**Background**

We are a specialist maker of warehouse equipment and sell through dealers. Their customers push laden roll cages by hand along the same few routes all day. They want a low driverless tow vehicle that follows magnetic tape on the floor, creeps under a cage, couples to it and pulls it on the cage's own castors. We expect to sell 150 a year.

**Goals**

- Tow 400 kg, and reach 0.5 m/s within 3 s up a 1% slope.
- Follow tape bends of 1.1 m radius.
- Work six hours of mixed duty on a charge from the dealers' 24 V chargers.
- Couple and uncouple without help.
- Let one person free a dead vehicle without tools, with no more than 100 N of hand force, and push it aside.
- Let a dealer's technician change the batteries from above and take out the drive with hand tools.
- Works cost of no more than €6,000.

**Constraints**

- The cage leaves 600 mm clear between its castors and 220 mm clear above the floor.
- The cage's catcher is a pocket 30 mm wide, open downward, with its mouth 220 mm above the floor. It needs at least 20 mm of engagement.
- Length no more than 1,650 mm, for the turning bays.
- Mass no more than 120 kg, for the dealers' tail lifts.
- Floors are indoor concrete, dusty and damp-mopped, with ridges and dips of 5 mm.
- People share the aisles. The vehicle must stop for them, and any contact at either end must stop it. ISO 3691-4 applies.

## Design

**What the pull asks for**

The cage rolls on its own castors, so I need traction and not lifting capacity. I expect the vehicle to weigh about 106 kg, which makes a train of 506 kg. Rolling drag at 2% is 99 N, the 1% slope adds 50 N, and 0.2 m/s² adds 101 N: 250 N in all. On clean concrete I count on a friction of 0.6, so the driven wheels need about 420 N of load.

The drive unit and its carrier weigh about 245 N. Ballast to make up the rest would be 18 kg, and the mass limit leaves 14. So springs press the drive wheels down instead, and borrow the load from the frame. The pair gives about 345 N, for 590 N on the floor and 350 N of grip. In a 5 mm dip the springs relax and about 300 N of grip remain.

**Steering under a 220 mm ceiling**

One driven and steered wheel would be the simplest choice. But a motor, gearhead and brake are 135 long, and stood over a 125 wheel they come to 260 high. Laid flat, the wheel would still need a steering motor. A pair of wheels fixed to the frame also fits badly. Even 440 apart they could turn the vehicle with only 350 N × 0.22 m = 77 N m, against a cage that drags far behind them.

I put two driven wheels, 280 apart, in a small unit that swivels under the front of the vehicle. The difference of their speeds turns the unit, so it needs no steering motor, and the whole pull then steers the vehicle. Fixed castors follow 920 behind. A 1.1 m bend takes asin(920/1,100) = 57° of swivel, and stops stand at 90°.

The hitch pin is 100 ahead of the rear axle. A sideways tug from the cage therefore loads the front with only 100/920, or 11%, of itself.

**The drive unit**

Each wheel needs 250 N × 0.0625 m / 2 = 7.8 N m. A 100 W motor gives 0.32 N m at 3,000 rpm. Through a 20:1 gearhead, a 16 to 28 tooth chain and 85% efficiency, that is 9.5 N m rated, with 19 at the driver's limit. The tyre runs at 86 rpm, or 0.56 m/s.

Motors on the axle line would take 2 × 148 mm with their plugs. There are 184 between the side plates, and the swivel's spindle has to stand in the middle. So one motor lies ahead of the axle and one behind, and both sides use the same pieces. At peak torque the 06B chain pulls 19 N m / 42.5 mm = 447 N. The wheel's 295 N, 42 outside the side plate, bends the stub axle with 12 N m, or about 44 MPa in the core of its M16 thread. Pull, chain and bumps can about double that. Whether the thread lasts, with its notch, preload and fatigue, is still to be calculated.

The unit rocks 2.5° each way on a fore-and-aft pin. A 5 mm ridge under one tyre asks for 1.0°.

The spindle turns in two 6006 bearings, 27 apart. A 350 N pull at the floor, 125.5 below the upper one, loads the lower one with 1,630 N; it carries 8.3 kN at rest. If the wheels drive against a swivel stop, they put about 47 N m into the keyed stop arm.

**Suspension and the dead vehicle**

An 8 mm carrier slides on two ground 20 mm posts, 10 down and 12 up. Short plain bushes could bind under a pull at floor level, so each post has two ball bushings 51 apart. The worst one takes 175 N × 149/51 = 511 N.

To free a dead vehicle, a lever turns two cams whose rollers bear on ledges in the frame and lift the drive wheels 9 mm. The rollers touch 29° into the stroke, where the hand feels 590 N × 22.5 mm × cos 29° / 200 mm = 58 N. Past centre the springs hold the lever up with 7 N m. A hydraulic damper catches it on the way down, since the same springs could otherwise throw it. The grip folds into the lever, which then stays inside the bumpers' width.

**The hitch**

A motor that pushes the pin up would jam if the pin met the cage's frame. So a spring lifts the 25 mm pin with about 30 N, and the pin gives way. A crank pulls it down. With the spring at 60 N, that takes 60 N × 26 mm = 1.6 N m, and the gearmotor gives 3. Half a turn at 30 rpm takes one second.

The raised pin ends 253 above the floor, 33 inside the catcher, and lowered it stands 8 over the deck. A pull at its tip bends it with 350 N × 71 mm = 25 N m, or 19 MPa in the hollow section at the upper bush. A milled block carries the bushes and is dowelled to a 4 mm cross member.

**Body, batteries and money**

At 150 a year a cast drive housing would carry its tool badly: €30,000 of tooling is €200 on each vehicle in the first year. The cost aim therefore decides for laser-cut and folded sheet, welded in jigs. The rails are 3 mm S235, and the front and hitch members 4 mm. Lids are 1.5 mm DC01. Most round pieces are turned. The castors, chain and gearmotors are bought. The bumper pads and tyres are moulded, because foam and tread have to be.

Two 12 V, 40 Ah gel batteries lie on their sides behind the drive. Upright they would be 175 high and reach the deck; on their sides they end 141.5 above the floor. The electrics lie flat behind them, over a welded floor sheet and under foam-sealed lid seams. The length limit allows this row: it comes to 1,480.

**Cables across a swivel**

Two motor cables of 6 mm and the tape sensor's 4 mm lead rise through the spindle's 20 mm bore. They turn with it as far as a cleat, and a slack loop in a rimmed tray takes the steering. A slip ring would add cost and wear for endless turning, which 90° each way doesn't need. One plug parts the whole drive module from the harness. The nose's signals run along the right rail and its stop circuits along the left. Motor cables and the leads from the battery plugs go down the middle, between the batteries.

**Stopping**

An infrared sensor watches the way ahead. Each bumper slides 20 mm and trips two positive-opening switches after 2 mm. A safety relay cuts the drive and closes the brakes. Docking and reversing are held to 0.05 m/s, because there the bumper alone has to do the work.

**Assembly and service**

The frame is welded and coated first. Bumpers and castors follow, then the drive module goes in from above on four screws. The cam shaft slides in through the left rail and is pinned to its cams. Electrics, hitch, side fittings and nose come next, and the batteries and lids last. To take out the drive, the technician removes the front lid, the cam pins, shaft and cams, the plug and the four bridge screws.

**Check against the brief**

- Tow 400 kg up 1%: met by calculation. 250 N are needed, against 304 N rated and 300 N of grip in a 5 mm dip. Grip on a damp floor is to be tested.
- Speed: met, 0.56 m/s, reached in 2.8 s at 0.2 m/s².
- Bends: met by the swivel, 57° of the 90° available. For the cage it isn't shown: 9° askew, its castors can meet the vehicle's rear corners. The buyer has to say where they stand.
- Six hours at 24 V: to be tested. I estimate 22 of the 40 Ah. Whether the dealers' chargers suit gel batteries and the keyed 15 A socket is to be asked.
- Under the cage: met. The width is 516 of 600 with the grip folded, and the height 203 over the lowered pin, or 213 of 220 between ridge and dip.
- Catcher: met by calculation, with 33 mm of engagement on a level floor, of which 30.5 are at full diameter. Even with the front and rear castors in a 5 mm dip and the cage on a ridge, 253 − 5 − 225 leaves 23, of which 20.5 are at full diameter. Height tolerances and castor wear have yet to be set against the 20 needed. A pin 8 shorter would end flush with the deck when lowered, but would leave only 15 there. Whether the pocket is deep enough for the longer pin is to be checked.
- Coupling without help: to be tested at the cage. The pin has 2.5 of play each side, 5 with its chamfer; what lines the cage up that well is to be worked out.
- Length: met, 1,480 of 1,650.
- Mass: 106 kg estimated, to be weighed.
- Ridges and dips: the suspension follows them, with 10 down and 12 up. Pulling the cage's castors over a sharp ridge is to be tested: a moving train has momentum for it, but from a standstill 350 N of grip won't do: half the load, even on 200 mm castors, asks for 1,962 N × 0.33 = 647 N. Can the buyer have such ridges ramped? The floor-marker sensor sinks by 4 when the front castors stand in a 5 mm dip. Under the sill, only 6 above a level floor, it would strike a ridge that follows. So it is let into the sill, under a welded ledge, and hangs 13 above the floor: 13 − 5 − 5 leaves 3, even with the rear castors in a dip too. Its reading from there is to be tested. The drive unit's side plates, chain pans and chain guards hang at 11, which leaves only 1 before tyre wear: their lower edges have to be raised.
- Dead vehicle: met by calculation at 58 N, without tools, and about 21 N to push it, if it stands clear of a cage. Missed where a cage stands over the lever, which swings up to about 370 above the floor. The pin has no release by hand, so a coupled cage has to be pushed along with it, at 149 N up the slope. The pin needs a latching hand pull within reach past a cage, so that the cage can be rolled off first. How it gets from the yoke past the crank and the rear wheels, and where it latches, has to be worked out. Its spring asks for 60 N; friction is to be tested.
- Service: batteries come out from above and hand tools suffice. The work is to be tried on the first vehicle.
- Dust and damp: to be tested.
- People and ISO 3691-4: to be tested. I estimate 370 mm to stop from 0.6 m/s, inside a 600 field. The standard asks for PL d, which the infrared sensor isn't shown to have; without it, a rated scanner must replace it. At 0.075 m/s the train would need about 17 mm, and the bumper has only 18 left after tripping. The limit is therefore 0.05 m/s, for 17 mm × 0.05/0.075 = 11 mm at most, and docking takes longer. Contact higher than 108 above the floor: missed, since the bumpers end there and the nose has no switch behind it. Both ends need a pressure-sensitive edge from there up to the deck, in the bumpers' stop circuit, that still gives by more than those 11 mm after it trips; its fit round the lamps, the stop button, the other controls and the sensor's window has to be worked out.
- Works cost: not costed, and to be priced before release. Folded sheet, identical drive sides, bought castors and the missing steering motor serve it.

**Open points**

- The model that follows has neither the pin's hand pull nor the pressure-sensitive edges yet, and the drive unit's lower edges aren't raised.
- All three hold up its release, and so do the check of the pocket's depth, the sums still missing above and the buyer's answers.

design.py (build123d, millimetres) builds the pieces and their assembly, and ends with product, the parts list, where each made piece names the folder of its shop programs. Its other words: bodies: what moves as one, the first standing still; joins: how the copies of a body hold; joints: a tree, each at 0 in the pose drawn; stops: copies that meet at the end of a range; couples: gears, screws, belts and cables; followers: pushed along until they touch; rolls: how it runs on the floor; springs: their two ends; cables: drawn only; order: each copy with the way it comes from, and how far; show: about six seconds of the product at work; along: threaded on before the wire is fixed; carries: the load of its use; yearly: how many are made in a year; spec: the ratings, loads, sizes and flows of such a product; drives: what moves each axis; tools: tool points with their payload. Part 1 of 4:

FILE: design.py
"""Low-profile cart-towing AGV. y runs back from the front bumper's face, +x is the vehicle's left."""

import functools
import math

from build123d import *


# ---- Body
LENGTH, BUMPER_WIDTH, HEIGHT = 1480, 516, 195
HALF, SILL, RAIL_TOP = 245, 15, 174  # side rails: outer face, lower and upper edge
SKIN, WALL, MEMBER, BRACKET, PLATE, SLAB = 1.5, 3, 4, 5, 6, 8  # sheet thicknesses
INSIDE = HALF - WALL
END_Y = 51  # where the rails begin
END_FACE = END_Y + SKIN
SILL_FLANGE, TOP_FLANGE, CROSS_FLANGE, CROSS_HALF = 18, 25, 28, 218
NOSE_Z, NOSE_LEAN, NOSE_RADIUS, NOSE_END, NOSE_HALF = 101, 9, 8, 135, 241.3
NOSE_TAB_X, NOSE_TAB_Y, NOSE_TAB_FOOT = INSIDE - 0.2, (74, 122), 108  # the tabs spring against the rails
NOSE_TAB_SCREWS, CLIP_AT = ((108, 120), (84, 162)), (1330, 140)  # y and z of the screw heads on the rails
LID_HALF, LID_FRONT, LID_SEAMS, LID_REAR = 239, 125, (542, 808), LENGTH - 58
LID_SCREW_X, FRONT_LID_SCREWS, REAR_LID_SCREWS = 207, (165, 437), (832, 1030, 1390)
CUP_AT, CUP_D, LOCK_X, LOCK_D, LOCK_SEAT = (170, 730), 40, 163, 28, 38
SHELF_Z, SHELF_END = 95, 175  # underside of the caster shelf
CORRIDOR = (220, 105)  # x, z of the cable runs along the rails
CENTRE_RUN_Z, REAR_RUN, GROMMET_HOLE, SMALL_GROMMET_HOLE = 142, (200, 152), 28, 16
SIDE_FITTING_Z, MAIN_SWITCH_Y, CHARGE_Y, RADIO_Y = 138, 875, 920, 1070  # on the left rail
MARKER_Y, MARKER_SCREWS, BRUSH_Y, SILL_SCREW_X = 385, 20, 870, 233
MARKER_Z, MARKER_NOTCH = SILL + 7, 66  # the marker sensor hangs under a ledge at this height, in a notch of the right sill
SILL_NUTS = [(-SILL_SCREW_X, y) for y in (MARKER_Y - MARKER_SCREWS, MARKER_Y + MARKER_SCREWS, BRUSH_Y)]
FLOOR_HALF, FLOOR_FRONT = 236, 783  # the floor of the electrics bay
SEAL_SIZE, SEAL_SQUEEZE = (472, 12, 5), 0.3  # foam under the lids' seams
LOW_RUN, SADDLES_Y = (228, 75), (290, 470)  # beside the drive unit the runs dip, and saddles hold them

# ---- Fittings of the nose: x, and height up its face
LAMP_AT, LAMP_SIZE = (218, 41), (48, 34)
PILOTS_AT, READY_AT = ((-166, 56), (182, 39)), (-123, 32)
KEY_AT, HALT_AT, STOP_AT, NOSE_SCREW_AT = (-82, 29), (76, 35), (113, 37), (229, 12)
WINDOW_AT, WINDOW_SIZE, WINDOW_THICK, WINDOW_LAP = (0, 28), (85, 48), 3, 5
LENSES_AT, LENS_D = ((-23, 9), (-23, -9)), 4  # from the window's middle; they show the obstacle sensor's two signal lamps
# Fittings of the ledge: x, y
START_AT, BUZZER_AT, TOGGLES_AT = (-145, 97), (190, 100), ((-194, 114), (-177, 114))
DISPLAY_AT, DISPLAY_SIZE, DISPLAY_SCREWS = (-20, 98), (124, 20), 56
PANEL_HOLE, BARREL = 22.3, 34  # 22 mm pilot devices to IEC 60947-5-1
STRIP_Y, STRIP_HALF, STRIP_HIGH, STRIP_PITCH, SHELF_GROMMET = 138, 106, 16, 7.5, (88, 110)
SCANNER_Y, SCANNER_SCREWS = 91, 43

# ---- Bumpers
BUMPER_Z, BUMPER_HIGH, BUMPER_DEEP, BUMPER_CORNER = 63, 90, 38, 16
PAD_FRONT, PAD_RIM, PAD_EAR, BUMPER_TRAVEL = 14, 12, 10, 20
EAR_LEAN = 5  # of the ears' inner faces, along which the mould's parting steps
PAD_BACK = END_Y - BUMPER_TRAVEL - WINDOW_THICK  # the pad's ears pass outside the rails, and between them it leaves room for the stroke
BUMPER_ROD_X, BUMPER_SWITCH_X, SHOULDER, BUMPER_BORE = 215, 90, 50, 11.4  # the bore lets one corner go in alone
BACKING_REAR = PAD_FRONT + SLAB
BUMPER_STOP_X, BUMPER_STOP_HIGH = 60, 10  # these stops take a blow in the middle
BUMPER_SWITCH_Y, BUMPER_SWITCH_LONG = BACKING_REAR + BUMPER_TRAVEL + 4, 50  # the cases stand 4 behind the end of the stroke

# ---- Suspension and release
SWIVEL_Y, POST_X, POST_PLAY = 350, 202, 0.02
BALL_BUSHING = (20, 28, 30)  # KH2030
POST_D, POST_COLLAR_D, POST_COLLAR, CAP_D, CAP_THICK, CAP_SCREW_DEEP = BALL_BUSHING[0], 32, 5, 26, 6, 18
DROP, RISE = 10, 12
CARRIER_Z, CARRIER_HALF, CARRIER_DEEP, CARRIER_TONGUE = 133, 212, 55, 27
CARRIER_TOP = CARRIER_Z + SLAB
BRIDGE_Z, BRIDGE_DEEP, BRIDGE_SCREW, SEAT_SIZE = RAIL_TOP + SLAB, 62, (224.5, 48), (22, 26)
BRIDGE_OPEN_X, BRIDGE_OPEN_V = (-170, 130), -20
BUSH_D, BUSH_LONG, BUSH_LIP, BUSH_FLANGE_D, BUSH_FLANGE, BUSH_PCD = 34, 84, 2, 55, 6, 46
BUSH_TOP = BRIDGE_Z - POST_COLLAR - RISE
BUSH_FOOT, BUSHING_GAP = BUSH_TOP - BUSH_LONG, 21
POST_FOOT = BUSH_FOOT - DROP
CAM_SHAFT_V, CAM_SHAFT_D, CAM_HUB, CAM_EAR, CAM_THICK, CAM_PIN = 72, 16, 13, 25, 10, 5
CAM_THROW, CAM_SWING, ROLLER = 22.5, 115, 16  # the rollers pass centre at 90 degrees, and 7 N m hold them beyond it
CAM_BLOCK_X, CAM_BLOCK_WIDE, CAM_BLOCK_SCREWS, CAM_PLAY = 182, 20, (34, 46), 0.5
CAM_X = CAM_BLOCK_X + CAM_BLOCK_WIDE / 2 + CAM_PLAY
LEDGE_Z = CARRIER_TOP - ROLLER / 2 - DROP - 1  # the rollers lift the wheels by 9, with 60 N at the grip
LEVER_X, LEVER_THICK, LEVER_TAIL, LEVER_WIDE, LEVER_HEAD = HALF + 2.5, 10, 85, 20, 50
LEVER_TIP, LEVER_SHOULDER = 9.5, 12  # metal before and behind the grip's window; at under 300 long the lever fits the tumbler
# The grip folds out of the lever, so that the hand works 35 and more from the rail and the lid
GRIP_AT, GRIP_NECK, GRIP_LONG, GRIP_WIDE, GRIP_PIN, GRIP_PLAY, WAVE_WASHER = 200, 30, 100, 20, 5, 0.1, 0.5
# A third cam pushes the damper in from 86 degrees down, so that the wheel springs can't throw the lever
DAMPER_CAM_X, DAMPER_CAM_ANGLE, DAMPER_Z, DAMPER_LUG_V = -159, 30, 158, 10
DAMPER_D, DAMPER_LONG, DAMPER_TRAVEL, DAMPER_REACH = 20, 120, 29, 9  # reach: of its button, pushed in
DAMPER_X = DAMPER_CAM_X + CAM_THICK / 2 + 7.5
DAMPER_V = CAM_SHAFT_V - CAM_THROW * math.cos(math.radians(DAMPER_CAM_ANGLE)) - ROLLER / 2 - DAMPER_REACH
CAM_Y, CAM_BORE, GRIP_BORE = SWIVEL_Y + CAM_SHAFT_V, CAM_SHAFT_D + 0.1, GRIP_PIN + 0.05  # the shaft is bright C45 bar, h9
GRIP_SEAT = GRIP_PIN - 0.02  # P7 in the lever: a press fit for the upright ISO 2338 m6 pin
BUFFER_D, BUFFER_HIGH = 16, 9

# ---- Swivel: x and v across and along the vehicle from its axis
SWIVEL_BEARING = (30, 55, 13)  # 6006
LOWER_BEARING_Z, UPPER_BEARING_Z, HOUSING_D, HOUSING_FLANGE_D, HOUSING_PCD = 92, 119, 70, 104, 86
SPINDLE_FOOT, SPINDLE_HEAD_D, SPINDLE_FLATS, SPINDLE_BORE = 25.1, 50, 40, 20
SPINDLE_HEAD_TOP, CABLE_WINDOW_Z, CABLE_WINDOW_D, CABLE_CHAMFER = LOWER_BEARING_Z - 3, 72, 24, 1.5
ARM_Z, ARM_WIDE, ARM_BUFFER_X = CARRIER_TOP + 1, 20, 70
ARM_FOOT, ARM_HUB_D, ARM_FOOT_D, ARM_STEP, ARM_BORE = UPPER_BEARING_Z + SWIVEL_BEARING[2], 46, 37, 1.5, SWIVEL_BEARING[0] + 0.04
GEAR_Z, LOCKNUT_HIGH = ARM_Z + MEMBER, 9  # the locknut is tightened to 60 N m
KEY_WIDE, KEY_HIGH, KEY_LONG = 8, 5, GEAR_Z + MEMBER - ARM_FOOT  # DIN 6885-3, the low key for hollow shafts: 120 MPa in the arm's hub at 47 N m
KEY_FLOOR, KEYWAY = SWIVEL_BEARING[0] / 2 - 3.1, SWIVEL_BEARING[0] / 2 + 2
SPINDLE_TOP = GEAR_Z + MEMBER + LOCKNUT_HIGH
MODULE, GEAR_TEETH, PINION_TEETH, BACKLASH, GEAR_BORE, PINION_BORE = 1, 66, 44, 0.12, SWIVEL_BEARING[0] + 0.2, 5.9
POT_XV = MODULE * (GEAR_TEETH + PINION_TEETH) / 2 * math.cos(math.radians(45))
POT_Z, POT_HOLE, POT_FOOT_SCREWS, POT_DOWELS = 160, 10.05, (87, 102), (77, 112)
POT_DOWEL_FIT, POT_DOWEL_SLOT = 3.02, (4, 3.05)  # on ISO 2338 dowels of 3: a round hole, and a slot that points at it
ROCKER_Z, ROCKER_D, ROCKER_SEAT, ROCK = 45, 16, 20, 2.5
# The cables turn with the spindle as far as their cleat; a slack loop on the tray takes the steering, and stays inside its rims from lock to lock
CLEAT_ANGLE, CLEAT_RADIUS, CLEAT_SIZE, CLEAT_SCREWS, CABLE_PITCH = 210, 46, (14, 36, 21), 13, 5.2
CLEAT_LIFT = 1.5  # the cleat carries the cables so far above the edge of the tray's hole
CABLE_TRAY_Z, CABLE_TRAY_X, CABLE_TRAY_V, CABLE_TRAY_HOLE, CABLE_TRAY_RIM = 155, (-129, 178), (-204, 87), 116, 14
CABLE_TRAY_TOP, CABLE_TRAY_SCREWS = CABLE_TRAY_Z + WALL, [(x, v) for x in (-105, 150) for v in (-42, 42)]
LOOP_Z, LOOP = CABLE_TRAY_TOP + 3, ((-80, -84, 270), (-61, -128, 315), (-10, -148, 0), (59, -118, 45))  # x, v and heading, going straight
MODULE_SOCKET_AT, MODULE_SOCKET_SIZE, MODULE_SOCKET_EARS = (105, 53), (45, 40, 20), 26  # x and v of its mouth, which faces back

# ---- Drive unit
WHEEL_D, WHEEL_WIDE, TRACK, RIM_D = 125, 40, 280, 110
RIB_D, RIB_WIDE, RIB_NOTCHES, NOTCH_D, NOTCH_DEEP = 115, 16, 15, 10, 2  # the notched rib keys the tyre both ways
AXLE_Z, AXLE_HOLE, AXLE_STUD, AXLE_FLATS = WHEEL_D / 2, 16.1, 17, 24
UNIT_HALF, UNIT_LONG, UNIT_FOOT, UNIT_TOP, CROSS_V, CROSS_TOP = 92, 150, 18, 115, 24, 62
TIE_Z, TIE_HIGH, TIE_SCREW_X, TIE_SCREW_Z, TOOL_HOLE = 26, 44, 30, 61, 24
MOTOR_V, MOTOR_Z, MOTOR_SQUARE, MOTOR_PCD, SHAFT_DROP = 93, 70, 90, 104, 18
SLACKEN, TAKE_UP = 1.5, 5  # the motor slides so far in and out: 2.5% of chain wear
GEARHEAD_LONG, MOTOR_LONG, BRAKE_LONG, MOTOR_SOCKET = 45, 57, 33, 13
SHAFT_D, SHAFT_LONG = 18, 32
CHAIN_PITCH, ROLLER_D, SMALL_TEETH, LARGE_TEETH, LINKS, TOOTH_WIDE = 9.525, 6.35, 16, 28, 42, 5  # ISO 606, 06B-1
CHAIN_X = 110
CHAIN_SPAN = math.hypot(MOTOR_V, AXLE_Z - MOTOR_Z + SHAFT_DROP)
CHAIN_ANGLE = 180 + math.degrees(math.atan2(AXLE_Z - MOTOR_Z + SHAFT_DROP, MOTOR_V))
HUB_BEARING = (20, 42, 12)  # 6004
HUB_X, HUB_LONG, HUB_D, HUB_FLANGE_D, WHEEL_PCD, WHEEL_SCREWS = 106, 48, 52, 74, 64, 5  # ISO 606 allows a flange of 75.2
WEB_X, WEB = 134, 8
GUARD_V, GUARD_ROOF, GUARD_SCREWS, GUARD_SCREW_Z = (68, 128), 94, (80, 110), 106
PAN_Z, PAN_WIDE, PAN_REAR, PAN_CORNER, GUARD_GAP = 11, 20, 52, 30, 4.5
HOOD_Z = 2 * AXLE_Z - PAN_Z
GUIDE_V, GUIDE_SIZE, GUIDE_Z, GUIDE_LEDGE = 169, (176, 30, 22), 20, 8
GUIDE_BOARD, GUIDE_BOARD_SCREW, GUIDE_LID_SCREW = (150, 20), 70, 82
GUIDE_SOCKET_X, GUIDE_GROMMET_X = -62, -38  # the socket lies flat and opens toward the grommet
GUIDE_POCKETS = ((GUIDE_BOARD[0] + 2, GUIDE_LEDGE), (2 * GUIDE_BOARD_SCREW - 10, 3))  # length, floor
GUIDE_ROOM, GUIDE_CORNER, HALL_PITCH, BOARD_THICK = GUIDE_BOARD[1] + 2, 4.5, 13, 1.6

# ---- Casters and rear wheels
CASTER_AT, CASTER_D, CASTER_TRAIL, CASTER_PLATE, CASTER_HOLES = (162, 135), 75, 24, 76, 54
REAR_Y, REAR_TRACK, REAR_D, REAR_WIDE = 1270, 370, 100, 30
REAR_HIGH, REAR_PLATE, REAR_HOLES, REAR_SHELF = 125, (80, 100, 3), (60, 80), 105
E_CLIP_PLAY = 0.6
CLIP_REACH, CLIP_LIFT = 12, 5  # from a cable clip's screw to its cable

# ---- Hitch
PIN_Y, PIN_D, STROKE, PIN_BORE = 1170, 25, 50, 16
PIN_TOP = HEIGHT + STROKE + 8  # raised; lowered, the pin stands 8 over the deck
HITCH_FACE, HITCH_TOP = PIN_Y + 22, 190
BLOCK_Z, BLOCK_HALF, BLOCK_BORE, BLOCK_SCREW_X, BLOCK_SCREW_Z = 133, 40, 32, 27, (145, 168)
BLOCK_TOP = 187  # with the pin down, the wiper's lip still lies under its chamfer
DOWEL_Z = sum(BLOCK_SCREW_Z) / 2
PIN_BUSH_LONG, WIPER_HIGH, STOP_COLLAR_D, STOP_COLLAR = 20, 5, 36, 17.5
YOKE_Z, PIN_HEAD, PIN_ROOM = BLOCK_Z - STOP_COLLAR - SLAB, 4, 79
ROD_X, ROD_D, ROD_HOLE, ROD_TOP = (0, -32), 10, 10.4, 130
CRANK_Y, THROW, CRANK_X, CRANK_THICK = 1153, 26, 31, 10  # the roller runs beside the pin, under the block
CRANK_Z = BLOCK_Z - 1 - ROLLER / 2 - THROW
PAST_CENTRE, CRANK_STOP_D, CRANK_STOP_LONG, CRANK_BUFFER_LONG = 15, 20, 16, 12  # past centre, the pin's spring holds the crank toward its lower stop
# The crank switch sees an end of the crank's vane about 8 degrees before each stop, and the motor brakes there
VANE_RADIUS, VANE_ANGLE, SENSING_GAP, CRANK_SWITCH_WALL = 22.5, 80, 2, 1113
HITCH_SHAFT_LONG, HITCH_MOTOR_PCD, HITCH_MOTOR_LONG = 32, 70, 112
HITCH_MOTOR_X = CRANK_X + HITCH_SHAFT_LONG
MOTOR_FOOT_SCREWS = [(HITCH_MOTOR_X + 26, CRANK_Z + z) for z in (-20, 20)]
SWITCH_X, SWITCH_Y, SWITCH_LONG = -59, 1165, 50
SWITCH_Z = (YOKE_Z + SLAB / 2, YOKE_Z + SLAB / 2 - STROKE)
SWITCH_FOOT_SCREWS = [(-84, 75), (-84, 99)]

# ---- Batteries and electrics
BATTERY_Y, BATTERY_SIZE, BATTERY_GAP, BAY = 675, (120, 224, 175), 30, 235  # they lie on their sides, terminals outward
TRAY_Z, TRAY = SILL + WALL, 2
STRAP_Y, STRAP_WIDE, STRAP_THICK, STRAP_LOOP = 60, 25, 1.5, (110, 35)
BATTERY_X, BATTERY_TOP = (BATTERY_SIZE[2] + BATTERY_GAP) / 2, TRAY_Z + TRAY + STRAP_THICK + BATTERY_SIZE[0]
POLES_Y, POLE_HIGH, TIE_POST_X, PAD_THICK = (-85, 85), 4, 192, 5  # plus, minus
CLAMP_Z = BATTERY_TOP + 0.7 * PAD_THICK  # the foam pad above is squeezed by 30%; those at the ends leave 0.5
BATTERY_SOCKET_AT, BATTERY_SOCKET_SIZE, CONTACT_PITCH = (110, 93), (48, 37, 16), 16  # x and y of its mouth, from the middle of the bay
BEARER_Y, PANEL_HALF, PANEL_SCREW_X = (840, 1090), 195, 85
PANEL_Z = SILL + WALL + BRACKET
PANEL_TOP = PANEL_Z + WALL
DRIVER_AT, DRIVER_SIZE, DRIVER_SCREWS = (0, 900), (140, 90, 28), (128, 70)
DIN_X, DIN_Y, DIN_LONG, DIN_SCREWS, DIN_HIGH, DIN_SHOULDER, DIN_TERMINAL = 147, 964, 274, 102, 7.5, 45, 36
DIN_UNITS = {"guard": (839, 22.5, 70, 2), "fuse": (877, 52, 65, 4), "earth": (917, 27, 50, 3), "contactor": (954, 45, 80, 3),
             "converter": (1004, 52.5, 54.5, 2), "relay": (1054, 45, 90, 5), "monitor": (1089, 22.5, 90, 2)}  # y, width, height, terminals a side
BOARD_AT, BOARD_SIZE, STANDOFF = (-105, 1028), (160, 100), 12
BOARD_SCREWS = [(x, y) for x in (-75, 0, 75) for y in (-45, 45)]
BOARD_Z = PANEL_Z + STANDOFF
SOCKETS = {"nose": (-48, -41), "guide": (-16, -41), "angle": (13, -41), "driver": (28, -41), "radio": (44, -41), "supply": (61, -41),
           "marker": (-60, 41), "pin up": (-46, 41), "pin down": (-32, 41), "crank": (-18, 41), "relay": (18, 41), "hitch supply": (44, 41), "hitch": (60, 41)}

# ---- Standard parts
CLEAR = {3: 3.4, 4: 4.5, 5: 5.5, 6: 6.6, 8: 9, 10: 11}
HEX_KEY = {3: 2, 4: 2.5, 5: 3, 6: 4, 8: 5, 10: 6}
CAP_HEAD = {3: 5.5, 4: 7, 5: 8.5, 6: 10, 8: 13, 10: 16}
BUTTON_HEAD = {3: 5.7, 4: 7.6, 5: 9.5, 6: 10.5, 8: 14}
SUNK_HEAD = 2.24  # times the thread
LEAD_IN, PRESS, RING_FIT = 0.5, 0.04, 0.02  # chamfer at a seat's mouth; interference of a bush, and of a bearing's N7 seat
CLINCH = {3: (4.2, 6.3, 1.5), 4: (5.4, 7.9, 2), 5: (6.4, 8.7, 2), 6: (8.7, 11, 4)}  # shank, body, height

UP, DOWN, LEFT, RIGHT, BACK, FRONT = (0, 0, 1), (0, 0, -1), (1, 0, 0), (-1, 0, 0), (0, 1, 0), (0, -1, 0)
BOTH = (1, -1)
ON = (Align.CENTER, Align.CENTER, Align.MIN)
LEAN = math.radians(NOSE_LEAN)
NOSE = Plane((0, END_Y, NOSE_Z), LEFT, (0, -math.cos(LEAN), math.sin(LEAN)))
LEDGE, UNDERSIDE = Plane.XY.offset(RAIL_TOP), Plane((0, 0, 0), LEFT, DOWN)
NOSE_CREST = END_Y + (RAIL_TOP - NOSE_Z) * math.tan(LEAN)


# ---- Helpers
def pair(x, y):
    return [(s * x, y) for s in BOTH]


def square(x, y):
    return [(a * x / 2, b * y / 2) for a in BOTH for b in BOTH]


def polar(radius, degrees):
    return radius * math.cos(math.radians(degrees)), radius * math.sin(math.radians(degrees))


def circle_of(pcd, count, start=0):
    return [polar(pcd / 2, start + k * 360 / count) for k in range(count)]


def facing(point, axis, across=None):
    """The place at point whose z runs along axis."""
    return Location(Plane(origin=point, x_dir=across, z_dir=axis))


def across_y(y):
    """The upright plane at y, with x and z as its coordinates."""
    return Plane.XZ.offset(-y)


def folded(plane, points, thick, radius=None):
    """Section of a sheet bent along points; the metal lies left of the way."""
    near = [Vector(*p) for p in points]
    ways = [(b - a).normalized() for a, b in zip(near, near[1:])]
    left = [Vector(-w.Y, w.X) for w in (ways[0], *ways, ways[-1])]
    far = [p + (a + b) * thick / (1 + a.dot(b)) for p, a, b in zip(near, left, left[1:])]
    with BuildSketch(plane) as section:
        Polygon(*near, *far[::-1], align=None)
        for k in range(1, len(near) - 1):
            inner, outer = (far[k], near[k]) if ways[k - 1].cross(ways[k]).Z > 0 else (near[k], far[k])
            fillet(section.vertices().sort_by_distance(inner)[0], radius or thick)
            fillet(section.vertices().sort_by_distance(outer)[0], (radius or thick) + thick)
    return section.sketch


def half_section(*corners):
    """Half section of a round piece: corners (diameter, z), or (diameter, z, chamfer)."""
    spots = [Vector(c[0] / 2, c[1]) for c in corners]
    points = []
    for k, (corner, spot) in enumerate(zip(corners, spots)):
        neighbours = (spots[k - 1], spots[(k + 1) % len(spots)])
        points += [spot + (n - spot).normalized() * corner[2] for n in neighbours] if len(corner) > 2 else [spot]
    with BuildSketch(Plane.XZ) as section:
        Polygon(*points, align=None)
    return section.sketch


def block(xs, ys, zs, mode=Mode.ADD):
    """A box between two x, two y and two z."""
    with Locations((sum(xs) / 2, sum(ys) / 2, sum(zs) / 2)):
        Box(*(abs(b - a) for a, b in (xs, ys, zs)), mode=mode)


def holes(plane, points, d, depth):
    with Locations(*[plane.location * Pos(*p) for p in points]):
        Hole(d / 2, depth)


def sunk_holes(plane, points, thread, depth):
    with Locations(*[plane.location * Pos(*p) for p in points]):
        CounterSinkHole(CLEAR[thread] / 2, SUNK_HEAD * thread / 2, depth, 90)


def seats(plane, points, d, depth):
    """Holes with a lead-in at the plane."""
    with Locations(*[plane.location * Pos(*p) for p in points]):
        CounterSinkHole(d / 2, d / 2 + LEAD_IN, depth, 90)


def hex_socket(z, across_flats, depth):
    with BuildSketch(Plane.XY.offset(z)) as hexagon:
        RegularPolygon(across_flats / 2, 6, major_radius=False)
    extrude(hexagon.sketch, amount=-depth, mode=Mode.SUBTRACT)


def sleeve(outer, bore, long, edge=0.3):
    with BuildPart() as part:
        revolve(half_section((bore, 0, edge), (outer, 0, edge), (outer, long, edge), (bore, long, edge)))
    return part.part


def coil(outer, wire, fitted):
    with BuildPart() as part:
        Cylinder(outer / 2, fitted, align=ON)
        Cylinder(outer / 2 - wire, fitted, align=ON, mode=Mode.SUBTRACT)
    return part.part


def flat(long, wide, thick, corner=2):
    with BuildSketch() as outline:
        RectangleRounded(long, wide, corner)
    extrude(outline.sketch, amount=thick)


def all_round(tooth, count):
    """The face whose edge is count copies of one tooth."""
    return Face(Wire([edge.rotate(Axis.Z, k * 360 / count) for k in range(count) for edge in tooth.edges()]))


def gear_outline(teeth):
    """Involute teeth of 20 degrees, one of them on +x."""
    pitch = MODULE * teeth / 2
    base = pitch * math.cos(math.radians(20))
    involute = lambda r: math.degrees(math.tan(math.acos(base / r)) - math.acos(base / r))
    half = lambda r: math.degrees((math.pi * MODULE / 2 - BACKLASH) / 2 / pitch) + involute(pitch) - involute(r)
    radii = (pitch - 1.25 * MODULE, pitch, pitch + MODULE)
    rising, falling = ([polar(r, s * half(r)) for r in radii] for s in (-1, 1))
    with BuildLine() as tooth:
        ThreePointArc(*rising)
        Line(rising[2], falling[2])
        ThreePointArc(*falling[::-1])
        Line(falling[0], polar(radii[0], 360 / teeth - half(radii[0])))
    return all_round(tooth, teeth)


def pitch_radius(teeth):
    return CHAIN_PITCH / 2 / math.sin(math.pi / teeth)


def sprocket_outline(teeth):
    """Roller seats and flanks to ISO 606, a seat on +x."""
    seat, flank = ROLLER_D / 2 + 0.08, 34
    before, here, after = (Vector(*polar(pitch_radius(teeth), k * 360 / teeth)) for k in (-1, 0, 1))
    arm = (after - here).normalized() * (CHAIN_PITCH - seat)
    rising = [after - arm.rotate(Axis.Z, a) for a in (0, flank / 2, flank)]
    falling = [here + arm.rotate(Axis.Z, -a) for a in (flank, flank / 2, 0)]
    with BuildLine() as tooth:
        ThreePointArc(here + (before - here).normalized() * seat, here - here.normalized() * seat, rising[0])
        ThreePointArc(*rising)
        Line(rising[2], falling[0])
        ThreePointArc(*falling)
    return all_round(tooth, teeth)


# ---- Frame
def side_rail():
    """The left rail with the holes that both rails have."""
    wall = Plane.YZ.offset(HALF)
    with BuildPart() as rail:
        extrude(folded(across_y(END_Y), [(HALF - SILL_FLANGE, SILL), (HALF, SILL), (HALF, RAIL_TOP), (HALF - TOP_FLANGE, RAIL_TOP)], WALL), amount=LENGTH - 2 * END_Y, dir=BACK)
        block((0, HALF), (0, NOSE_END + WALL), (NOSE_Z, RAIL_TOP), Mode.SUBTRACT)
        with BuildSketch(wall) as cheek:
            relief = RAIL_TOP - 8
            Polygon((END_Y, NOSE_Z), (NOSE_END + WALL, NOSE_Z), (NOSE_END + WALL, relief), (NOSE_END, relief), (NOSE_END, RAIL_TOP), (NOSE_CREST, RAIL_TOP), align=None)
            fillet(cheek.vertices().sort_by_distance((NOSE_CREST, RAIL_TOP))[0], NOSE_RADIUS)
        extrude(amount=-WALL)
        with BuildSketch(LEDGE):  # room for the bridge screws' tips, and for the carrier to lift out
            with Locations(*[(HALF - TOP_FLANGE, SWIVEL_Y + s * BRIDGE_SCREW[1]) for s in BOTH]):
                SlotOverall(20, 11)
            with Locations((POST_X, SWIVEL_Y)):
                RectangleRounded(BUSH_FLANGE_D + 3, 2 * CARRIER_TONGUE + 6, 4)
        extrude(amount=-WALL, mode=Mode.SUBTRACT)
        holes(wall, [*NOSE_TAB_SCREWS, CLIP_AT], CLEAR[5], WALL)
    return rail.part


LEVER_STOP = Vector(CAM_Y, CARRIER_TOP + RISE) + Vector(LEVER_TAIL - LEVER_WIDE / 2, -(LEVER_WIDE + BUFFER_D) / 2).rotate(Axis.Z, -CAM_SWING)


def make_left_rail():
    wall = Plane.YZ.offset(HALF)
    with BuildPart() as rail:
        add(side_rail())
        holes(wall, [(y, SIDE_FITTING_Z) for y in (MAIN_SWITCH_Y, CHARGE_Y, RADIO_Y)], PANEL_HOLE, WALL)
        holes(wall, [(LEVER_STOP.X, LEVER_STOP.Y)], CLINCH[6][0], WALL)
        with BuildSketch(wall):  # a slot in which the cam shaft rides up and down
            with Locations((CAM_Y, CARRIER_TOP + (RISE - DROP) / 2)):
                SlotCenterToCenter(RISE + DROP, CAM_SHAFT_D + 2, rotation=90)
        extrude(amount=-WALL, mode=Mode.SUBTRACT)
    return rail.part


def make_right_rail():
    with BuildPart() as rail:
        add(mirror(side_rail(), Plane.YZ, mode=Mode.PRIVATE))
        holes(Plane.XY.offset(SILL), SILL_NUTS[2:], CLINCH[4][0], WALL)
        block((-HALF - 1, SILL_FLANGE - HALF + 1), (MARKER_Y - MARKER_NOTCH / 2, MARKER_Y + MARKER_NOTCH / 2), (SILL - 1, MARKER_Z + 1), Mode.SUBTRACT)
    return rail.part


def bumper_holes():
    holes(across_y(END_FACE), pair(BUMPER_ROD_X, BUMPER_Z), 18.2, MEMBER)
    holes(across_y(END_FACE), pair(BUMPER_SWITCH_X, BUMPER_Z), 12.4, MEMBER)
    holes(across_y(END_FACE), pair(BUMPER_STOP_X, BUMPER_Z), 6, MEMBER)


def make_front_member():
    """Carries the bumper, the casters under its shelf and the nose on its ears."""
    shelf_top, middle, wing_foot = SHELF_Z + MEMBER, 203, SILL + 9
    ear_tip = NOSE.from_local_coords((0, 24, -SKIN))
    ear_root = ear_tip.Z - (ear_tip.Y - END_FACE) / math.tan(LEAN)
    shelf = Plane.XY.offset(shelf_top)
    with BuildPart() as member:
        extrude(folded(Plane.YZ, [(SHELF_END, shelf_top), (END_FACE, shelf_top), (END_FACE, SILL), (END_FACE + 23, SILL)], MEMBER), amount=middle, both=True)
        for s in BOTH:
            extrude(folded(Plane.YZ.offset(s * INSIDE), [(ear_tip.Y, ear_tip.Z), (END_FACE, ear_root), (END_FACE, wing_foot)], MEMBER), amount=-s * (INSIDE - middle - MEMBER))
        block((-INSIDE, INSIDE), (END_FACE, END_FACE + MEMBER), (wing_foot, shelf_top - 10))
        block((-INSIDE, INSIDE), (100, SHELF_END), (SHELF_Z, shelf_top))
        with BuildSketch(shelf):  # room for the drive unit
            with Locations((0, SHELF_END + 25)):
                RectangleRounded(230, 100, 20)
        extrude(amount=-MEMBER, mode=Mode.SUBTRACT)
        bumper_holes()
        holes(NOSE.offset(-SKIN), pair(*NOSE_SCREW_AT), 4, MEMBER)
        holes(shelf, [(x + a, y + b) for x, y in pair(*CASTER_AT) for a, b in square(CASTER_HOLES, CASTER_HOLES)], CLEAR[8], MEMBER)
        holes(shelf, pair(SCANNER_SCREWS, SCANNER_Y) + pair(STRIP_HALF - 6, STRIP_Y), 4, MEMBER)
        holes(shelf, pair(*SHELF_GROMMET), GROMMET_HOLE, MEMBER)
    return member.part


def make_rear_member():
    """Drawn like the front member and turned round."""
    tip = END_FACE + CROSS_FLANGE - WALL
    with BuildPart() as member:
        extrude(folded(Plane.YZ, [(tip, RAIL_TOP), (END_FACE, RAIL_TOP), (END_FACE, SILL), (tip, SILL)], WALL), amount=CROSS_HALF, both=True)
        block((-INSIDE, INSIDE), (END_FACE, END_FACE + WALL), (SILL + 7, RAIL_TOP - 7))
        bumper_holes()
    return member.part


def skirts(ys, top):
    """They carry a cross wall down to the sills; seam sealer closes the reliefs beside them."""
    for s in BOTH:
        block((s * (CROSS_HALF + MEMBER), s * (INSIDE - WALL)), ys, (SILL + MEMBER, top))


def make_bulkhead():
    """A Z section: the lower flange carries the battery tray, the upper one the lids."""
    with BuildPart() as bulkhead:
        extrude(folded(Plane.YZ, [(-CROSS_FLANGE, RAIL_TOP - WALL), (-WALL, RAIL_TOP - WALL), (-WALL, SILL), (CROSS_FLANGE - WALL, SILL)], WALL), amount=CROSS_HALF, both=True)
        block((-INSIDE, INSIDE), (-WALL, 0), (SILL + 7, RAIL_TOP - 7))
        skirts((-WALL, 0), SILL + 7)
        holes(across_y(0), pair(*CORRIDOR) + [(0, CENTRE_RUN_Z)], GROMMET_HOLE, WALL)
    return bulkhead.part


def make_hitch_member():
    """Takes the towing pull from the guide block."""
    web = across_y(0)
    with BuildPart() as member:
        extrude(folded(Plane.YZ, [(-45, SILL), (MEMBER, SILL), (MEMBER, HITCH_TOP - MEMBER), (30, HITCH_TOP - MEMBER)], MEMBER), amount=CROSS_HALF, both=True)
        block((-INSIDE, INSIDE), (0, MEMBER), (SILL + 9, RAIL_TOP - 7))
        skirts((0, MEMBER), SILL + 9)
        holes(web, [p for z in BLOCK_SCREW_Z for p in pair(BLOCK_SCREW_X, z)], CLEAR[10], MEMBER)
        holes(web, pair(BLOCK_SCREW_X, DOWEL_Z), 6, MEMBER)
        holes(web, MOTOR_FOOT_SCREWS + SWITCH_FOOT_SCREWS, CLEAR[6], MEMBER)
        holes(web, pair(*REAR_RUN), GROMMET_HOLE, MEMBER)
        holes(Plane.XY.offset(SILL), [(x, PIN_Y - HITCH_FACE) for x in ROD_X], CLEAR[5], MEMBER)
    return member.part


def tie_post_slots(thick):
    """The posts are set against the batteries in these."""
    with BuildSketch() as slots:
        with Locations(*pair(TIE_POST_X, 0)):
            SlotCenterToCenter(4, CLEAR[6])
    extrude(slots.sketch, amount=thick, mode=Mode.SUBTRACT)


def make_battery_tray():
    with BuildPart() as tray:
        extrude(folded(Plane.XZ, [(-CROSS_HALF, 20), (-CROSS_HALF, 0), (CROSS_HALF, 0), (CROSS_HALF, 20)], TRAY), amount=BAY / 2 - 4, both=True)
        tie_post_slots(TRAY)
        for s in BOTH:  # upturned tabs keep the batteries apart
            block((-BATTERY_GAP / 2 - 3, BATTERY_GAP / 2 + 3), (s * 94, s * BAY / 2), (0, TRAY), Mode.SUBTRACT)
            extrude(folded(Plane.YZ, [(s * 90, 0), (s * 102, 0), (s * 102, 20)][::s], TRAY), amount=BATTERY_GAP / 2, both=True)
        with BuildSketch():  # drains, between the batteries' straps
            with Locations(*pair(BATTERY_X, 0)):
                with GridLocations(50, 1, 3, 1):
                    SlotOverall(2 * (STRAP_Y - STRAP_WIDE), 16, rotation=90)
        extrude(amount=TRAY, mode=Mode.SUBTRACT)
    return tray.part


def make_panel_bearer():
    with BuildPart() as bearer:
        flat(2 * (INSIDE - 4), 25, BRACKET)
        holes(Plane.XY, pair(PANEL_SCREW_X, 0), 5, BRACKET)
    return bearer.part


def make_bay_floor():
    """Closes the electrics bay from below: it laps under the sills, the bulkhead and the hitch member."""
    (brush_x, brush_y), rear = SILL_NUTS[2], HITCH_FACE + MEMBER
    with BuildPart() as floor:
        with BuildSketch():
            with Locations((0, (FLOOR_FRONT + rear) / 2)):
                RectangleRounded(2 * FLOOR_HALF, rear - FLOOR_FRONT, 3)
            with Locations((brush_x - 5, brush_y)):
                SlotCenterToCenter(10, 11.5, mode=Mode.SUBTRACT)
        extrude(amount=SKIN)
        holes(Plane.XY, [(x, PIN_Y) for x in ROD_X], 12, SKIN)
    return floor.part


def make_wheel_shelf():
    """Lies between the hitch member and the rear member; x from the rail, y from the axle."""
    with BuildPart() as shelf:
        block((-REAR_SHELF, 0), (HITCH_FACE + MEMBER - REAR_Y, LENGTH - END_FACE - WALL - REAR_Y), (0, SLAB))
        holes(Plane.XY, [(REAR_TRACK / 2 - INSIDE + x, y) for x, y in square(*REAR_HOLES)], 8, SLAB)
    return shelf.part


def make_bridge_seat():
    with BuildPart() as seat:
        flat(*SEAT_SIZE, SLAB)
        holes(Plane.XY, [(0, 0)], 8, SLAB)
    return seat.part


def make_cam_ledge():
    with BuildPart() as ledge:
        extrude(folded(Plane.XZ, [(0, -35), (0, 0), (CAM_X + CAM_THICK + 1 - INSIDE, 0)], BRACKET, 8), amount=25, both=True)
    return ledge.part


def make_marker_ledge():
    """Holds the marker sensor in the sill's notch; x and y from the middle of its screws."""
    reach = MARKER_NOTCH / 2 + 12
    with BuildPart() as ledge:
        block((SILL_SCREW_X - INSIDE, 9), (-reach, reach), (0, WALL))
        holes(Plane.XY, [(0, s * MARKER_SCREWS) for s in BOTH], CLINCH[4][0], WALL)
    return ledge.part


def make_lid_tab():
    """x from the edge of the rail's top flange, z from the lid's underside."""
    with BuildPart() as tab:
        extrude(folded(Plane.XZ, [(0, -27), (0, 0), (-22, 0)], WALL), amount=10, both=True)
        holes(Plane.XY, [(LID_SCREW_X - HALF + TOP_FLANGE, 0)], CLINCH[5][0], WALL)
    return tab.part


# ---- Covers
DECK = Plane.XY.offset(HEIGHT)


def lid(front, rear):
    """A shallow pan, open side down, whose side lips close its corners. At a seam its lip stands on the foam."""
    bend, middle = 2 * SKIN, (front + rear) / 2
    feet = [RAIL_TOP + (1 - SEAL_SQUEEZE) * SEAL_SIZE[2] * any(abs(y - seam) < 1 for seam in LID_SEAMS) for y in (front, rear)]
    with BuildPart() as pan:
        extrude(folded(across_y(middle), [(LID_HALF, RAIL_TOP), (LID_HALF, HEIGHT), (-LID_HALF, HEIGHT), (-LID_HALF, RAIL_TOP)], SKIN), amount=(rear - front) / 2 - bend - 1, both=True)
        extrude(folded(Plane.YZ, [(rear, feet[1]), (rear, HEIGHT), (front, HEIGHT), (front, feet[0])], SKIN), amount=LID_HALF - bend - 1, both=True)
        lip = (RAIL_TOP, HEIGHT - bend - 1)
        for s in BOTH:
            block((s * LID_HALF, s * (LID_HALF - SKIN)), (front, rear), lip)
        for ys, foot in zip(((front, front + SKIN), (rear - SKIN, rear)), feet):
            block((SKIN + 0.4 - LID_HALF, LID_HALF - SKIN - 0.4), ys, (foot, lip[1]))
    return pan.part


def make_front_lid():
    with BuildPart() as cover:
        add(lid(LID_FRONT, LID_SEAMS[0] - 0.5))
        holes(DECK, [p for y in FRONT_LID_SCREWS for p in pair(LID_SCREW_X, y)], CLEAR[6], SKIN)
    return cover.part


def make_battery_lid():
    with BuildPart() as cover:
        add(lid(LID_SEAMS[0] + 0.5, LID_SEAMS[1] - 0.5))
        holes(DECK, pair(*CUP_AT), 32.4, SKIN)
        holes(DECK, pair(LOCK_X, BATTERY_Y), 20.6, SKIN)
    return cover.part


def make_rear_lid():
    with BuildPart() as cover:
        add(lid(LID_SEAMS[1] + 0.5, LID_REAR))
        holes(DECK, [p for y in REAR_LID_SCREWS for p in pair(LID_SCREW_X, y)], CLEAR[6], SKIN)
        holes(DECK, [(0, PIN_Y)], PIN_D + 5, SKIN)
    return cover.part


def make_nose_panel():
    foot = NOSE.from_local_coords((0, 2))
    front, rear = NOSE_TAB_Y
    with BuildPart() as panel:
        extrude(folded(Plane.YZ, [(NOSE_END, RAIL_TOP), (NOSE_CREST, RAIL_TOP), (foot.Y, foot.Z)], SKIN, NOSE_RADIUS - SKIN), amount=NOSE_HALF, both=True)
        for s in BOTH:  # side tabs, with their reliefs
            block((s * (NOSE_HALF - 4), s * NOSE_HALF), (front - SKIN, rear + SKIN), (RAIL_TOP - SKIN, RAIL_TOP), Mode.SUBTRACT)
            way = [(s * NOSE_TAB_X, NOSE_TAB_FOOT), (s * NOSE_TAB_X, RAIL_TOP), (s * (NOSE_HALF - 5), RAIL_TOP)]
            extrude(folded(across_y(front), way[::s], SKIN), amount=rear - front, dir=BACK)
            holes(Plane.YZ.offset(s * NOSE_TAB_X), NOSE_TAB_SCREWS, CLINCH[5][0], SKIN)
        holes(NOSE, pair(*LAMP_AT) + [KEY_AT, HALT_AT, STOP_AT], PANEL_HOLE, SKIN)
        holes(NOSE, [*PILOTS_AT, READY_AT], 8.2, SKIN)
        holes(NOSE, pair(*NOSE_SCREW_AT), CLEAR[4] + 0.5, SKIN)
        holes(LEDGE, [START_AT, BUZZER_AT], PANEL_HOLE, SKIN)
        holes(LEDGE, TOGGLES_AT, 6.2, SKIN)
        holes(LEDGE, [(DISPLAY_AT[0] + s * DISPLAY_SCREWS, DISPLAY_AT[1]) for s in BOTH], CLINCH[3][0], SKIN)
        with BuildSketch(NOSE):
            with Locations(WINDOW_AT):
                RectangleRounded(*(v - 2 * WINDOW_LAP for v in WINDOW_SIZE), 2)
        extrude(amount=-SKIN, mode=Mode.SUBTRACT)
        with BuildSketch(LEDGE):
            with Locations(DISPLAY_AT):
                RectangleRounded(100, 15, 1)
        extrude(amount=-SKIN, mode=Mode.SUBTRACT)
    return panel.part


def make_sensor_window():
    with BuildPart() as window:
        flat(*WINDOW_SIZE, WINDOW_THICK)
        holes(Plane.XY, LENSES_AT, LENS_D + 0.2, WINDOW_THICK)
    return window.part


def make_deck_lock():
    """Holds the battery lid down on the clamp bar; z from the bar."""
    top = HEIGHT - CLAMP_Z - PLATE
    with BuildPart() as lock:
        revolve(half_section((CLEAR[6], 0), (20, 0, 1), (20, top), (LOCK_D, top), (LOCK_D, top + 2, 1), (11, top + 2, 0.5), (11, LOCK_SEAT), (CLEAR[6], LOCK_SEAT)))
    return lock.part


# ---- Bumpers
def bumper_shape():
    """The pad's outside; drawn along +y, about its middle height."""
    with BuildPart() as pad:
        with BuildSketch(across_y(BUMPER_DEEP)):
            Rectangle(BUMPER_WIDTH, BUMPER_HIGH)
        extrude(amount=BUMPER_DEEP, taper=1)
        fillet(pad.faces().sort_by(Axis.Y)[0].edges().filter_by(Axis.Z), BUMPER_CORNER)
        fillet([e for e in pad.edges() if abs(e.center().Z) > BUMPER_HIGH / 2 - 2 and e.center().Y < BUMPER_DEEP - 1], 5)
    return pad.part


def between_ears():
    """The room between the pad's ears, seen from above."""
    root = BUMPER_WIDTH / 2 - PAD_EAR
    tip = root + (BUMPER_DEEP - PAD_BACK) * math.tan(math.radians(EAR_LEAN))
    with BuildSketch() as room:
        Polygon((-root, PAD_BACK), (root, PAD_BACK), (tip, BUMPER_DEEP), (-tip, BUMPER_DEEP), align=None)
    return room.sketch


def make_bumper_pad():
    """Urethane foam with a tough skin, hollow behind."""
    with BuildPart() as pad:
        add(bumper_shape())
        extrude(between_ears(), amount=BUMPER_HIGH, both=True, mode=Mode.SUBTRACT)
        with BuildSketch(across_y(PAD_BACK)):
            RectangleRounded(BUMPER_WIDTH - 2 * PAD_EAR - 1, BUMPER_HIGH - 2 * PAD_RIM, 5)
        extrude(amount=PAD_BACK - PAD_FRONT, taper=1, mode=Mode.SUBTRACT)
        for x, z in pair(BUMPER_ROD_X, 0):  # room for the shoulder screws' tips
            with Locations(facing((x, PAD_FRONT, z), FRONT)):
                Cone(6, 5.5, 6, align=ON, mode=Mode.SUBTRACT)
    return pad.part


def make_bumper_backing():
    with BuildPart() as backing:
        flat(BUMPER_WIDTH - 2 * PAD_EAR - 3, BUMPER_HIGH - 2 * PAD_RIM - 2, SLAB, 5)
        holes(Plane.XY, pair(BUMPER_ROD_X, 0), 8, SLAB)
    return backing.part


def make_bumper_bush():
    """z from the member's face, inward. Its nose centres the spring and stops the bumper, its M18 x 1.5 tail the shoulder screw."""
    nose, tail = BACKING_REAR + BUMPER_TRAVEL - END_FACE, BACKING_REAR + SHOULDER - END_FACE
    with BuildPart() as bush:
        revolve(half_section((BUMPER_BORE, nose, LEAD_IN), (22, nose, 1), (22, 0), (18, 0), (18, tail, 1), (BUMPER_BORE, tail, LEAD_IN)))
    return bush.part


BUMPER_SPRING = dict(outer=26, wire=1.4, fitted=END_FACE - BACKING_REAR)


def make_bumper_spring():
    return coil(**BUMPER_SPRING)


# ---- Suspension and release
def make_bridge():
    top = Plane.XY.offset(SLAB)
    with BuildPart() as bridge:
        flat(2 * BRIDGE_SCREW[0] + SEAT_SIZE[0], 2 * BRIDGE_DEEP, SLAB, 4)
        with BuildSketch():  # room for the cables, their socket, the potentiometer and the damper
            with Locations((BRIDGE_OPEN_X[0], BRIDGE_OPEN_V)):
                RectangleRounded(BRIDGE_OPEN_X[1] - BRIDGE_OPEN_X[0], 2 * BRIDGE_DEEP, 15, align=Align.MIN)
        extrude(amount=SLAB, mode=Mode.SUBTRACT)
        sunk_holes(top, square(*(2 * v for v in BRIDGE_SCREW)) + pair(POST_X, 0), 8, SLAB)
    return bridge.part


def make_guide_post():
    """Hangs from the bridge at z = 0, and z runs down it. Its collar takes the moment of the towing pull, and is the carrier's upper stop."""
    foot, shank_d = BRIDGE_Z - POST_FOOT, POST_D - POST_PLAY
    with BuildPart() as post:
        revolve(half_section((0, CAP_SCREW_DEEP), (8, CAP_SCREW_DEEP), (8, 0), (POST_COLLAR_D, 0, 0.5), (POST_COLLAR_D, POST_COLLAR, 0.5), (shank_d, POST_COLLAR), (shank_d, foot, 1),
                             (8, foot), (8, foot - CAP_SCREW_DEEP), (0, foot - CAP_SCREW_DEEP)))
    return post.part


def make_post_bush():
    """Holds two ball bushings, 51 apart, and centres the spring; its ends meet the post's collar and end cap. z from the floor.
    It floats in the carrier until its screws are tightened, and so lines up with its post."""
    seat, lip, flange = BALL_BUSHING[1] - RING_FIT, BUSH_FOOT + BUSH_LIP, CARRIER_Z - BUSH_FLANGE
    with BuildPart() as bush:
        revolve(half_section((POST_D + 1, BUSH_FOOT), (BUSH_D, BUSH_FOOT, 0.5), (BUSH_D, flange), (BUSH_FLANGE_D, flange, 0.5), (BUSH_FLANGE_D, CARRIER_Z, 0.5), (BUSH_D, CARRIER_Z),
                             (BUSH_D, BUSH_TOP, 0.5), (seat, BUSH_TOP, LEAD_IN), (seat, lip), (POST_D + 1, lip)))
        holes(Plane.XY.offset(CARRIER_Z), circle_of(BUSH_PCD, 4, 45), CLEAR[5], BUSH_FLANGE)
    return bush.part


def make_bushing_spacer():
    return sleeve(BALL_BUSHING[1] - 0.2, POST_D + 2, BUSHING_GAP)


WHEEL_SPRING = dict(outer=43, wire=3.5, fitted=BRIDGE_Z - CARRIER_TOP)


def make_wheel_spring():
    return coil(**WHEEL_SPRING)


ARM_BUFFERS = pair(ARM_BUFFER_X, (ARM_WIDE + BUFFER_D) / 2)


def make_carrier():
    top = Plane.XY.offset(SLAB)
    with BuildPart() as carrier:
        flat(2 * CARRIER_HALF, 2 * CARRIER_DEEP, SLAB, 4)
        flat(2 * (POST_X + CARRIER_TONGUE), 2 * CARRIER_TONGUE, SLAB, 4)
        holes(top, [(0, 0)], HOUSING_D + 0.3, SLAB)
        sunk_holes(top, circle_of(HOUSING_PCD, 4, 45), 8, SLAB)
        holes(top, pair(POST_X, 0), BUSH_D + 1, SLAB)
        holes(top, [(x + a, b) for x, _ in pair(POST_X, 0) for a, b in circle_of(BUSH_PCD, 4, 45)], 5, SLAB)
        holes(top, [p for v in CAM_BLOCK_SCREWS for p in pair(CAM_BLOCK_X, v)], 5, SLAB)
        holes(top, ARM_BUFFERS, 6, SLAB)
        holes(top, [(x, POT_XV) for x in POT_FOOT_SCREWS], 4, SLAB)
        holes(top, CABLE_TRAY_SCREWS, 3, SLAB)
        seats(top, [(x, POT_XV) for x in POT_DOWELS], 3, SLAB)
    return carrier.part

def make_damper_lug():
    """About the damper's axis, y up; its foot is welded to the carrier."""
    with BuildPart() as lug:
        with BuildSketch():
            Circle(DAMPER_D / 2 + 5)
            Rectangle(DAMPER_D + 10, DAMPER_Z - CARRIER_TOP, align=(Align.CENTER, Align.MAX))
        extrude(amount=PLATE)
        holes(Plane.XY, [(0, 0)], DAMPER_D + 0.4, PLATE)
    return lug.part


def make_cam_block():
    """x along the vehicle from the cam shaft, y up; its tail lies on the carrier."""
    tail, edge = CAM_BLOCK_SCREWS[0] - CAM_SHAFT_V - 8, CARRIER_DEEP - CAM_SHAFT_V + 3.5
    with BuildPart() as bearing:
        with BuildSketch() as side:
            Polygon((tail, 0), (edge, 0), (edge, -CAM_HUB), (CAM_HUB, -CAM_HUB), (CAM_HUB, CAM_HUB), (tail, CAM_HUB), align=None)
            fillet(side.vertices().group_by(Axis.X)[-1], 10)
            fillet(side.vertices().sort_by_distance((edge, 0))[0], 3.5)  # begins at the carrier's edge
        extrude(amount=CAM_BLOCK_WIDE / 2, both=True)
        seats(Plane.XY.offset(CAM_BLOCK_WIDE / 2), [(0, 0)], CAM_BORE, CAM_BLOCK_WIDE)
        holes(across_y(CAM_HUB), [(v - CAM_SHAFT_V, 0) for v in CAM_BLOCK_SCREWS], CLEAR[5], CAM_HUB)
    return bearing.part


def make_release_cam():
    """The roller stands on +x; the ear of a lifting cam rests on the carrier. A spring pin goes from the flat top through cam and shaft."""
    with BuildPart() as cam:
        with BuildSketch() as side:
            Circle(CAM_HUB)
            with Locations((-CAM_EAR, 0)):
                Rectangle(CAM_EAR + CAM_HUB, CAM_HUB, align=(Align.MIN, Align.MIN))
            SlotCenterPoint((CAM_THROW / 2, 0), (CAM_THROW, 0), ROLLER)
            fillet([side.vertices().sort_by_distance((x, CAM_HUB))[0] for x in (-CAM_EAR, CAM_HUB)], 3)
        extrude(amount=CAM_THICK / 2, both=True)
        seats(Plane.XY.offset(CAM_THICK / 2), [(0, 0)], CAM_BORE, CAM_THICK)
        holes(Plane.XY, [(CAM_THROW, 0)], 6, CAM_THICK)
        holes(across_y(CAM_HUB), [(0, 0)], CAM_PIN, 2 * CAM_HUB)
    return cam.part


CAM_SHAFT_ENDS = (-CAM_X - CAM_THICK - 3, LEVER_X + LEVER_THICK - 2)
# On the shaft, with x back and y up: the two lifting cams, and the damper's, which is turned over so that its ear clears the carrier
CAM_SEATS = [Pos(0, 0, s * (CAM_X + CAM_THICK / 2)) for s in BOTH] + [Pos(0, 0, DAMPER_CAM_X) * Rot(0, 0, 180 - DAMPER_CAM_ANGLE) * Rot(180, 0, 0)]


def make_cam_shaft():
    with BuildPart() as shaft:
        with Locations((0, 0, CAM_SHAFT_ENDS[0])):
            Cylinder(CAM_SHAFT_D / 2, CAM_SHAFT_ENDS[1] - CAM_SHAFT_ENDS[0], align=ON)
        with Locations(*[seat * Plane.XZ.location for seat in CAM_SEATS]):
            Hole(CAM_PIN / 2, CAM_SHAFT_D)
    return shaft.part


def make_release_lever():
    """The arm lies along -x and is pulled up; the tail then meets the buffer on the rail. The grip lies in the window, with room for a finger at its tip."""
    butt, from_left = -GRIP_AT - LEVER_THICK / 2 - GRIP_PLAY, (Align.MIN, Align.CENTER)
    window, window_long = GRIP_NECK - GRIP_AT - 4, GRIP_LONG + 27
    with BuildPart() as lever:
        with BuildSketch() as side:
            with Locations((butt - LEVER_TIP, 0)):
                RectangleRounded(window + window_long - butt + LEVER_TIP + LEVER_SHOULDER, LEVER_HEAD, 10, align=from_left)
            with Locations((butt, 0)):
                RectangleRounded(LEVER_TAIL - butt, LEVER_WIDE, 3, align=from_left)
            Circle(CAM_SHAFT_D)
            fillet([v for v in side.vertices() if v.X < CAM_SHAFT_D and abs(abs(v.Y) - LEVER_WIDE / 2) < 0.01], 4)
            Circle(CAM_SHAFT_D / 2 + 0.1, mode=Mode.SUBTRACT)
            with Locations((butt, 0)):
                Rectangle(2 * GRIP_NECK, GRIP_WIDE + WAVE_WASHER + GRIP_PLAY, align=from_left, mode=Mode.SUBTRACT)
            with Locations((window, 0)):
                RectangleRounded(window_long, GRIP_WIDE + 10, 4, align=from_left, mode=Mode.SUBTRACT)
        extrude(amount=LEVER_THICK)
        holes(Plane.XZ, [(-GRIP_AT, LEVER_THICK / 2)], GRIP_SEAT, LEVER_HEAD)
    return lever.part


def make_grip_bar():
    """About its pivot; it lies along +x and folds out toward +y. Its heel stops it when folded, and its flank when it stands out."""
    butt = LEVER_THICK / 2
    half = [(-butt, butt), (GRIP_NECK / 2, butt), (GRIP_NECK - 5, PLATE / 2), (GRIP_NECK + GRIP_LONG, PLATE / 2)]
    with BuildPart() as bar:
        with BuildSketch() as side:
            Polygon(*[(x, -y) for x, y in half], *half[::-1], align=None)
            for corner, radius in (((-butt, butt), butt), ((-butt, -butt), 2), (half[2], 12), ((half[2][0], -half[2][1]), 12)):
                fillet(side.vertices().sort_by_distance(corner)[0], radius)
        extrude(amount=GRIP_WIDE / 2, both=True)
        seats(Plane.XY.offset(GRIP_WIDE / 2), [(0, 0)], GRIP_BORE, GRIP_WIDE)
    return bar.part


# ---- Swivel: z from the floor
def make_bearing_housing():
    seat, wide = SWIVEL_BEARING[1] - RING_FIT, SWIVEL_BEARING[2]
    foot, top = LOWER_BEARING_Z, CARRIER_Z + 4
    with BuildPart() as housing:
        revolve(half_section((seat, foot, 0.5), (HOUSING_D, foot, 1), (HOUSING_D, CARRIER_Z - SLAB), (HOUSING_FLANGE_D, CARRIER_Z - SLAB, 0.5), (HOUSING_FLANGE_D, CARRIER_Z, 0.5), (HOUSING_D, CARRIER_Z),
                             (HOUSING_D, top, 0.5), (seat, top, 0.5), (seat, UPPER_BEARING_Z), (49, UPPER_BEARING_Z), (49, foot + wide), (seat, foot + wide)))
        holes(Plane.XY.offset(CARRIER_Z), circle_of(HOUSING_PCD, 4, 45), 8, SLAB)
    return housing.part


def spindle_blank():
    """Hollow for the cables, with an M30 x 1.5 thread for the KMK6 locknut."""
    seat = SWIVEL_BEARING[0]
    with BuildPart() as blank:
        revolve(half_section((0, SPINDLE_FOOT), (SPINDLE_HEAD_D, SPINDLE_FOOT, 0.5), (SPINDLE_HEAD_D, SPINDLE_HEAD_TOP, 1), (37, SPINDLE_HEAD_TOP), (37, LOWER_BEARING_Z), (seat, LOWER_BEARING_Z),
                             (seat, SPINDLE_TOP, 1), (SPINDLE_BORE, SPINDLE_TOP, CABLE_CHAMFER), (SPINDLE_BORE, CABLE_WINDOW_Z), (0, CABLE_WINDOW_Z)))
    return blank.part


def spindle_keyway():
    with BuildSketch(Plane.YZ.offset(KEY_FLOOR)) as slot:
        with Locations((0, ARM_FOOT + KEY_LONG / 2)):
            SlotCenterToCenter(KEY_LONG, KEY_WIDE, rotation=90)
    return slot.sketch


def make_spindle():
    with BuildPart() as spindle:
        add(spindle_blank())
        for s in BOTH:
            block((-30, 30), (s * SPINDLE_FLATS / 2, s * 30), (0, SPINDLE_HEAD_TOP), Mode.SUBTRACT)
            seats(Plane((0, s * SPINDLE_FLATS / 2, ROCKER_Z), LEFT, (0, s, 0)), [(0, 0)], ROCKER_SEAT, SPINDLE_FLATS)
        extrude(spindle_keyway(), amount=KEY_HIGH, mode=Mode.SUBTRACT)
        holes(Plane.YZ, [(0, CABLE_WINDOW_Z)], CABLE_WINDOW_D, SPINDLE_HEAD_D)
    return spindle.part


def make_lower_spindle_spacer():
    return sleeve(37, SWIVEL_BEARING[0] + 0.2, UPPER_BEARING_Z - LOWER_BEARING_Z - SWIVEL_BEARING[2])


def keyed_hole(d, zs):
    """For the spindle, with the keyway on +x."""
    holes(Plane.XY.offset(zs[1]), [(0, 0)], d, zs[1] - zs[0])
    block((0, KEYWAY), (-KEY_WIDE / 2, KEY_WIDE / 2), zs, Mode.SUBTRACT)


def stop_arm_outline():
    """One limb meets the buffers, the other carries the cables' cleat."""
    with BuildSketch() as outline:
        Circle(ARM_HUB_D / 2 + 1)
        SlotCenterPoint((0, -ARM_BUFFER_X / 2 - 2), (0, -ARM_BUFFER_X - 4), ARM_WIDE)
        RectangleRounded(CLEAT_RADIUS + CLEAT_SIZE[0] / 2, CLEAT_SIZE[1] + 2, 3, rotation=CLEAT_ANGLE, align=(Align.MIN, Align.CENTER))
        fillet(outline.vertices().sort_by_distance((ARM_WIDE / 2, -ARM_HUB_D / 2))[0], 6)
        fillet(outline.vertices().sort_by_distance((-ARM_WIDE / 2, -ARM_HUB_D / 2))[0], 4)
    return outline.sketch
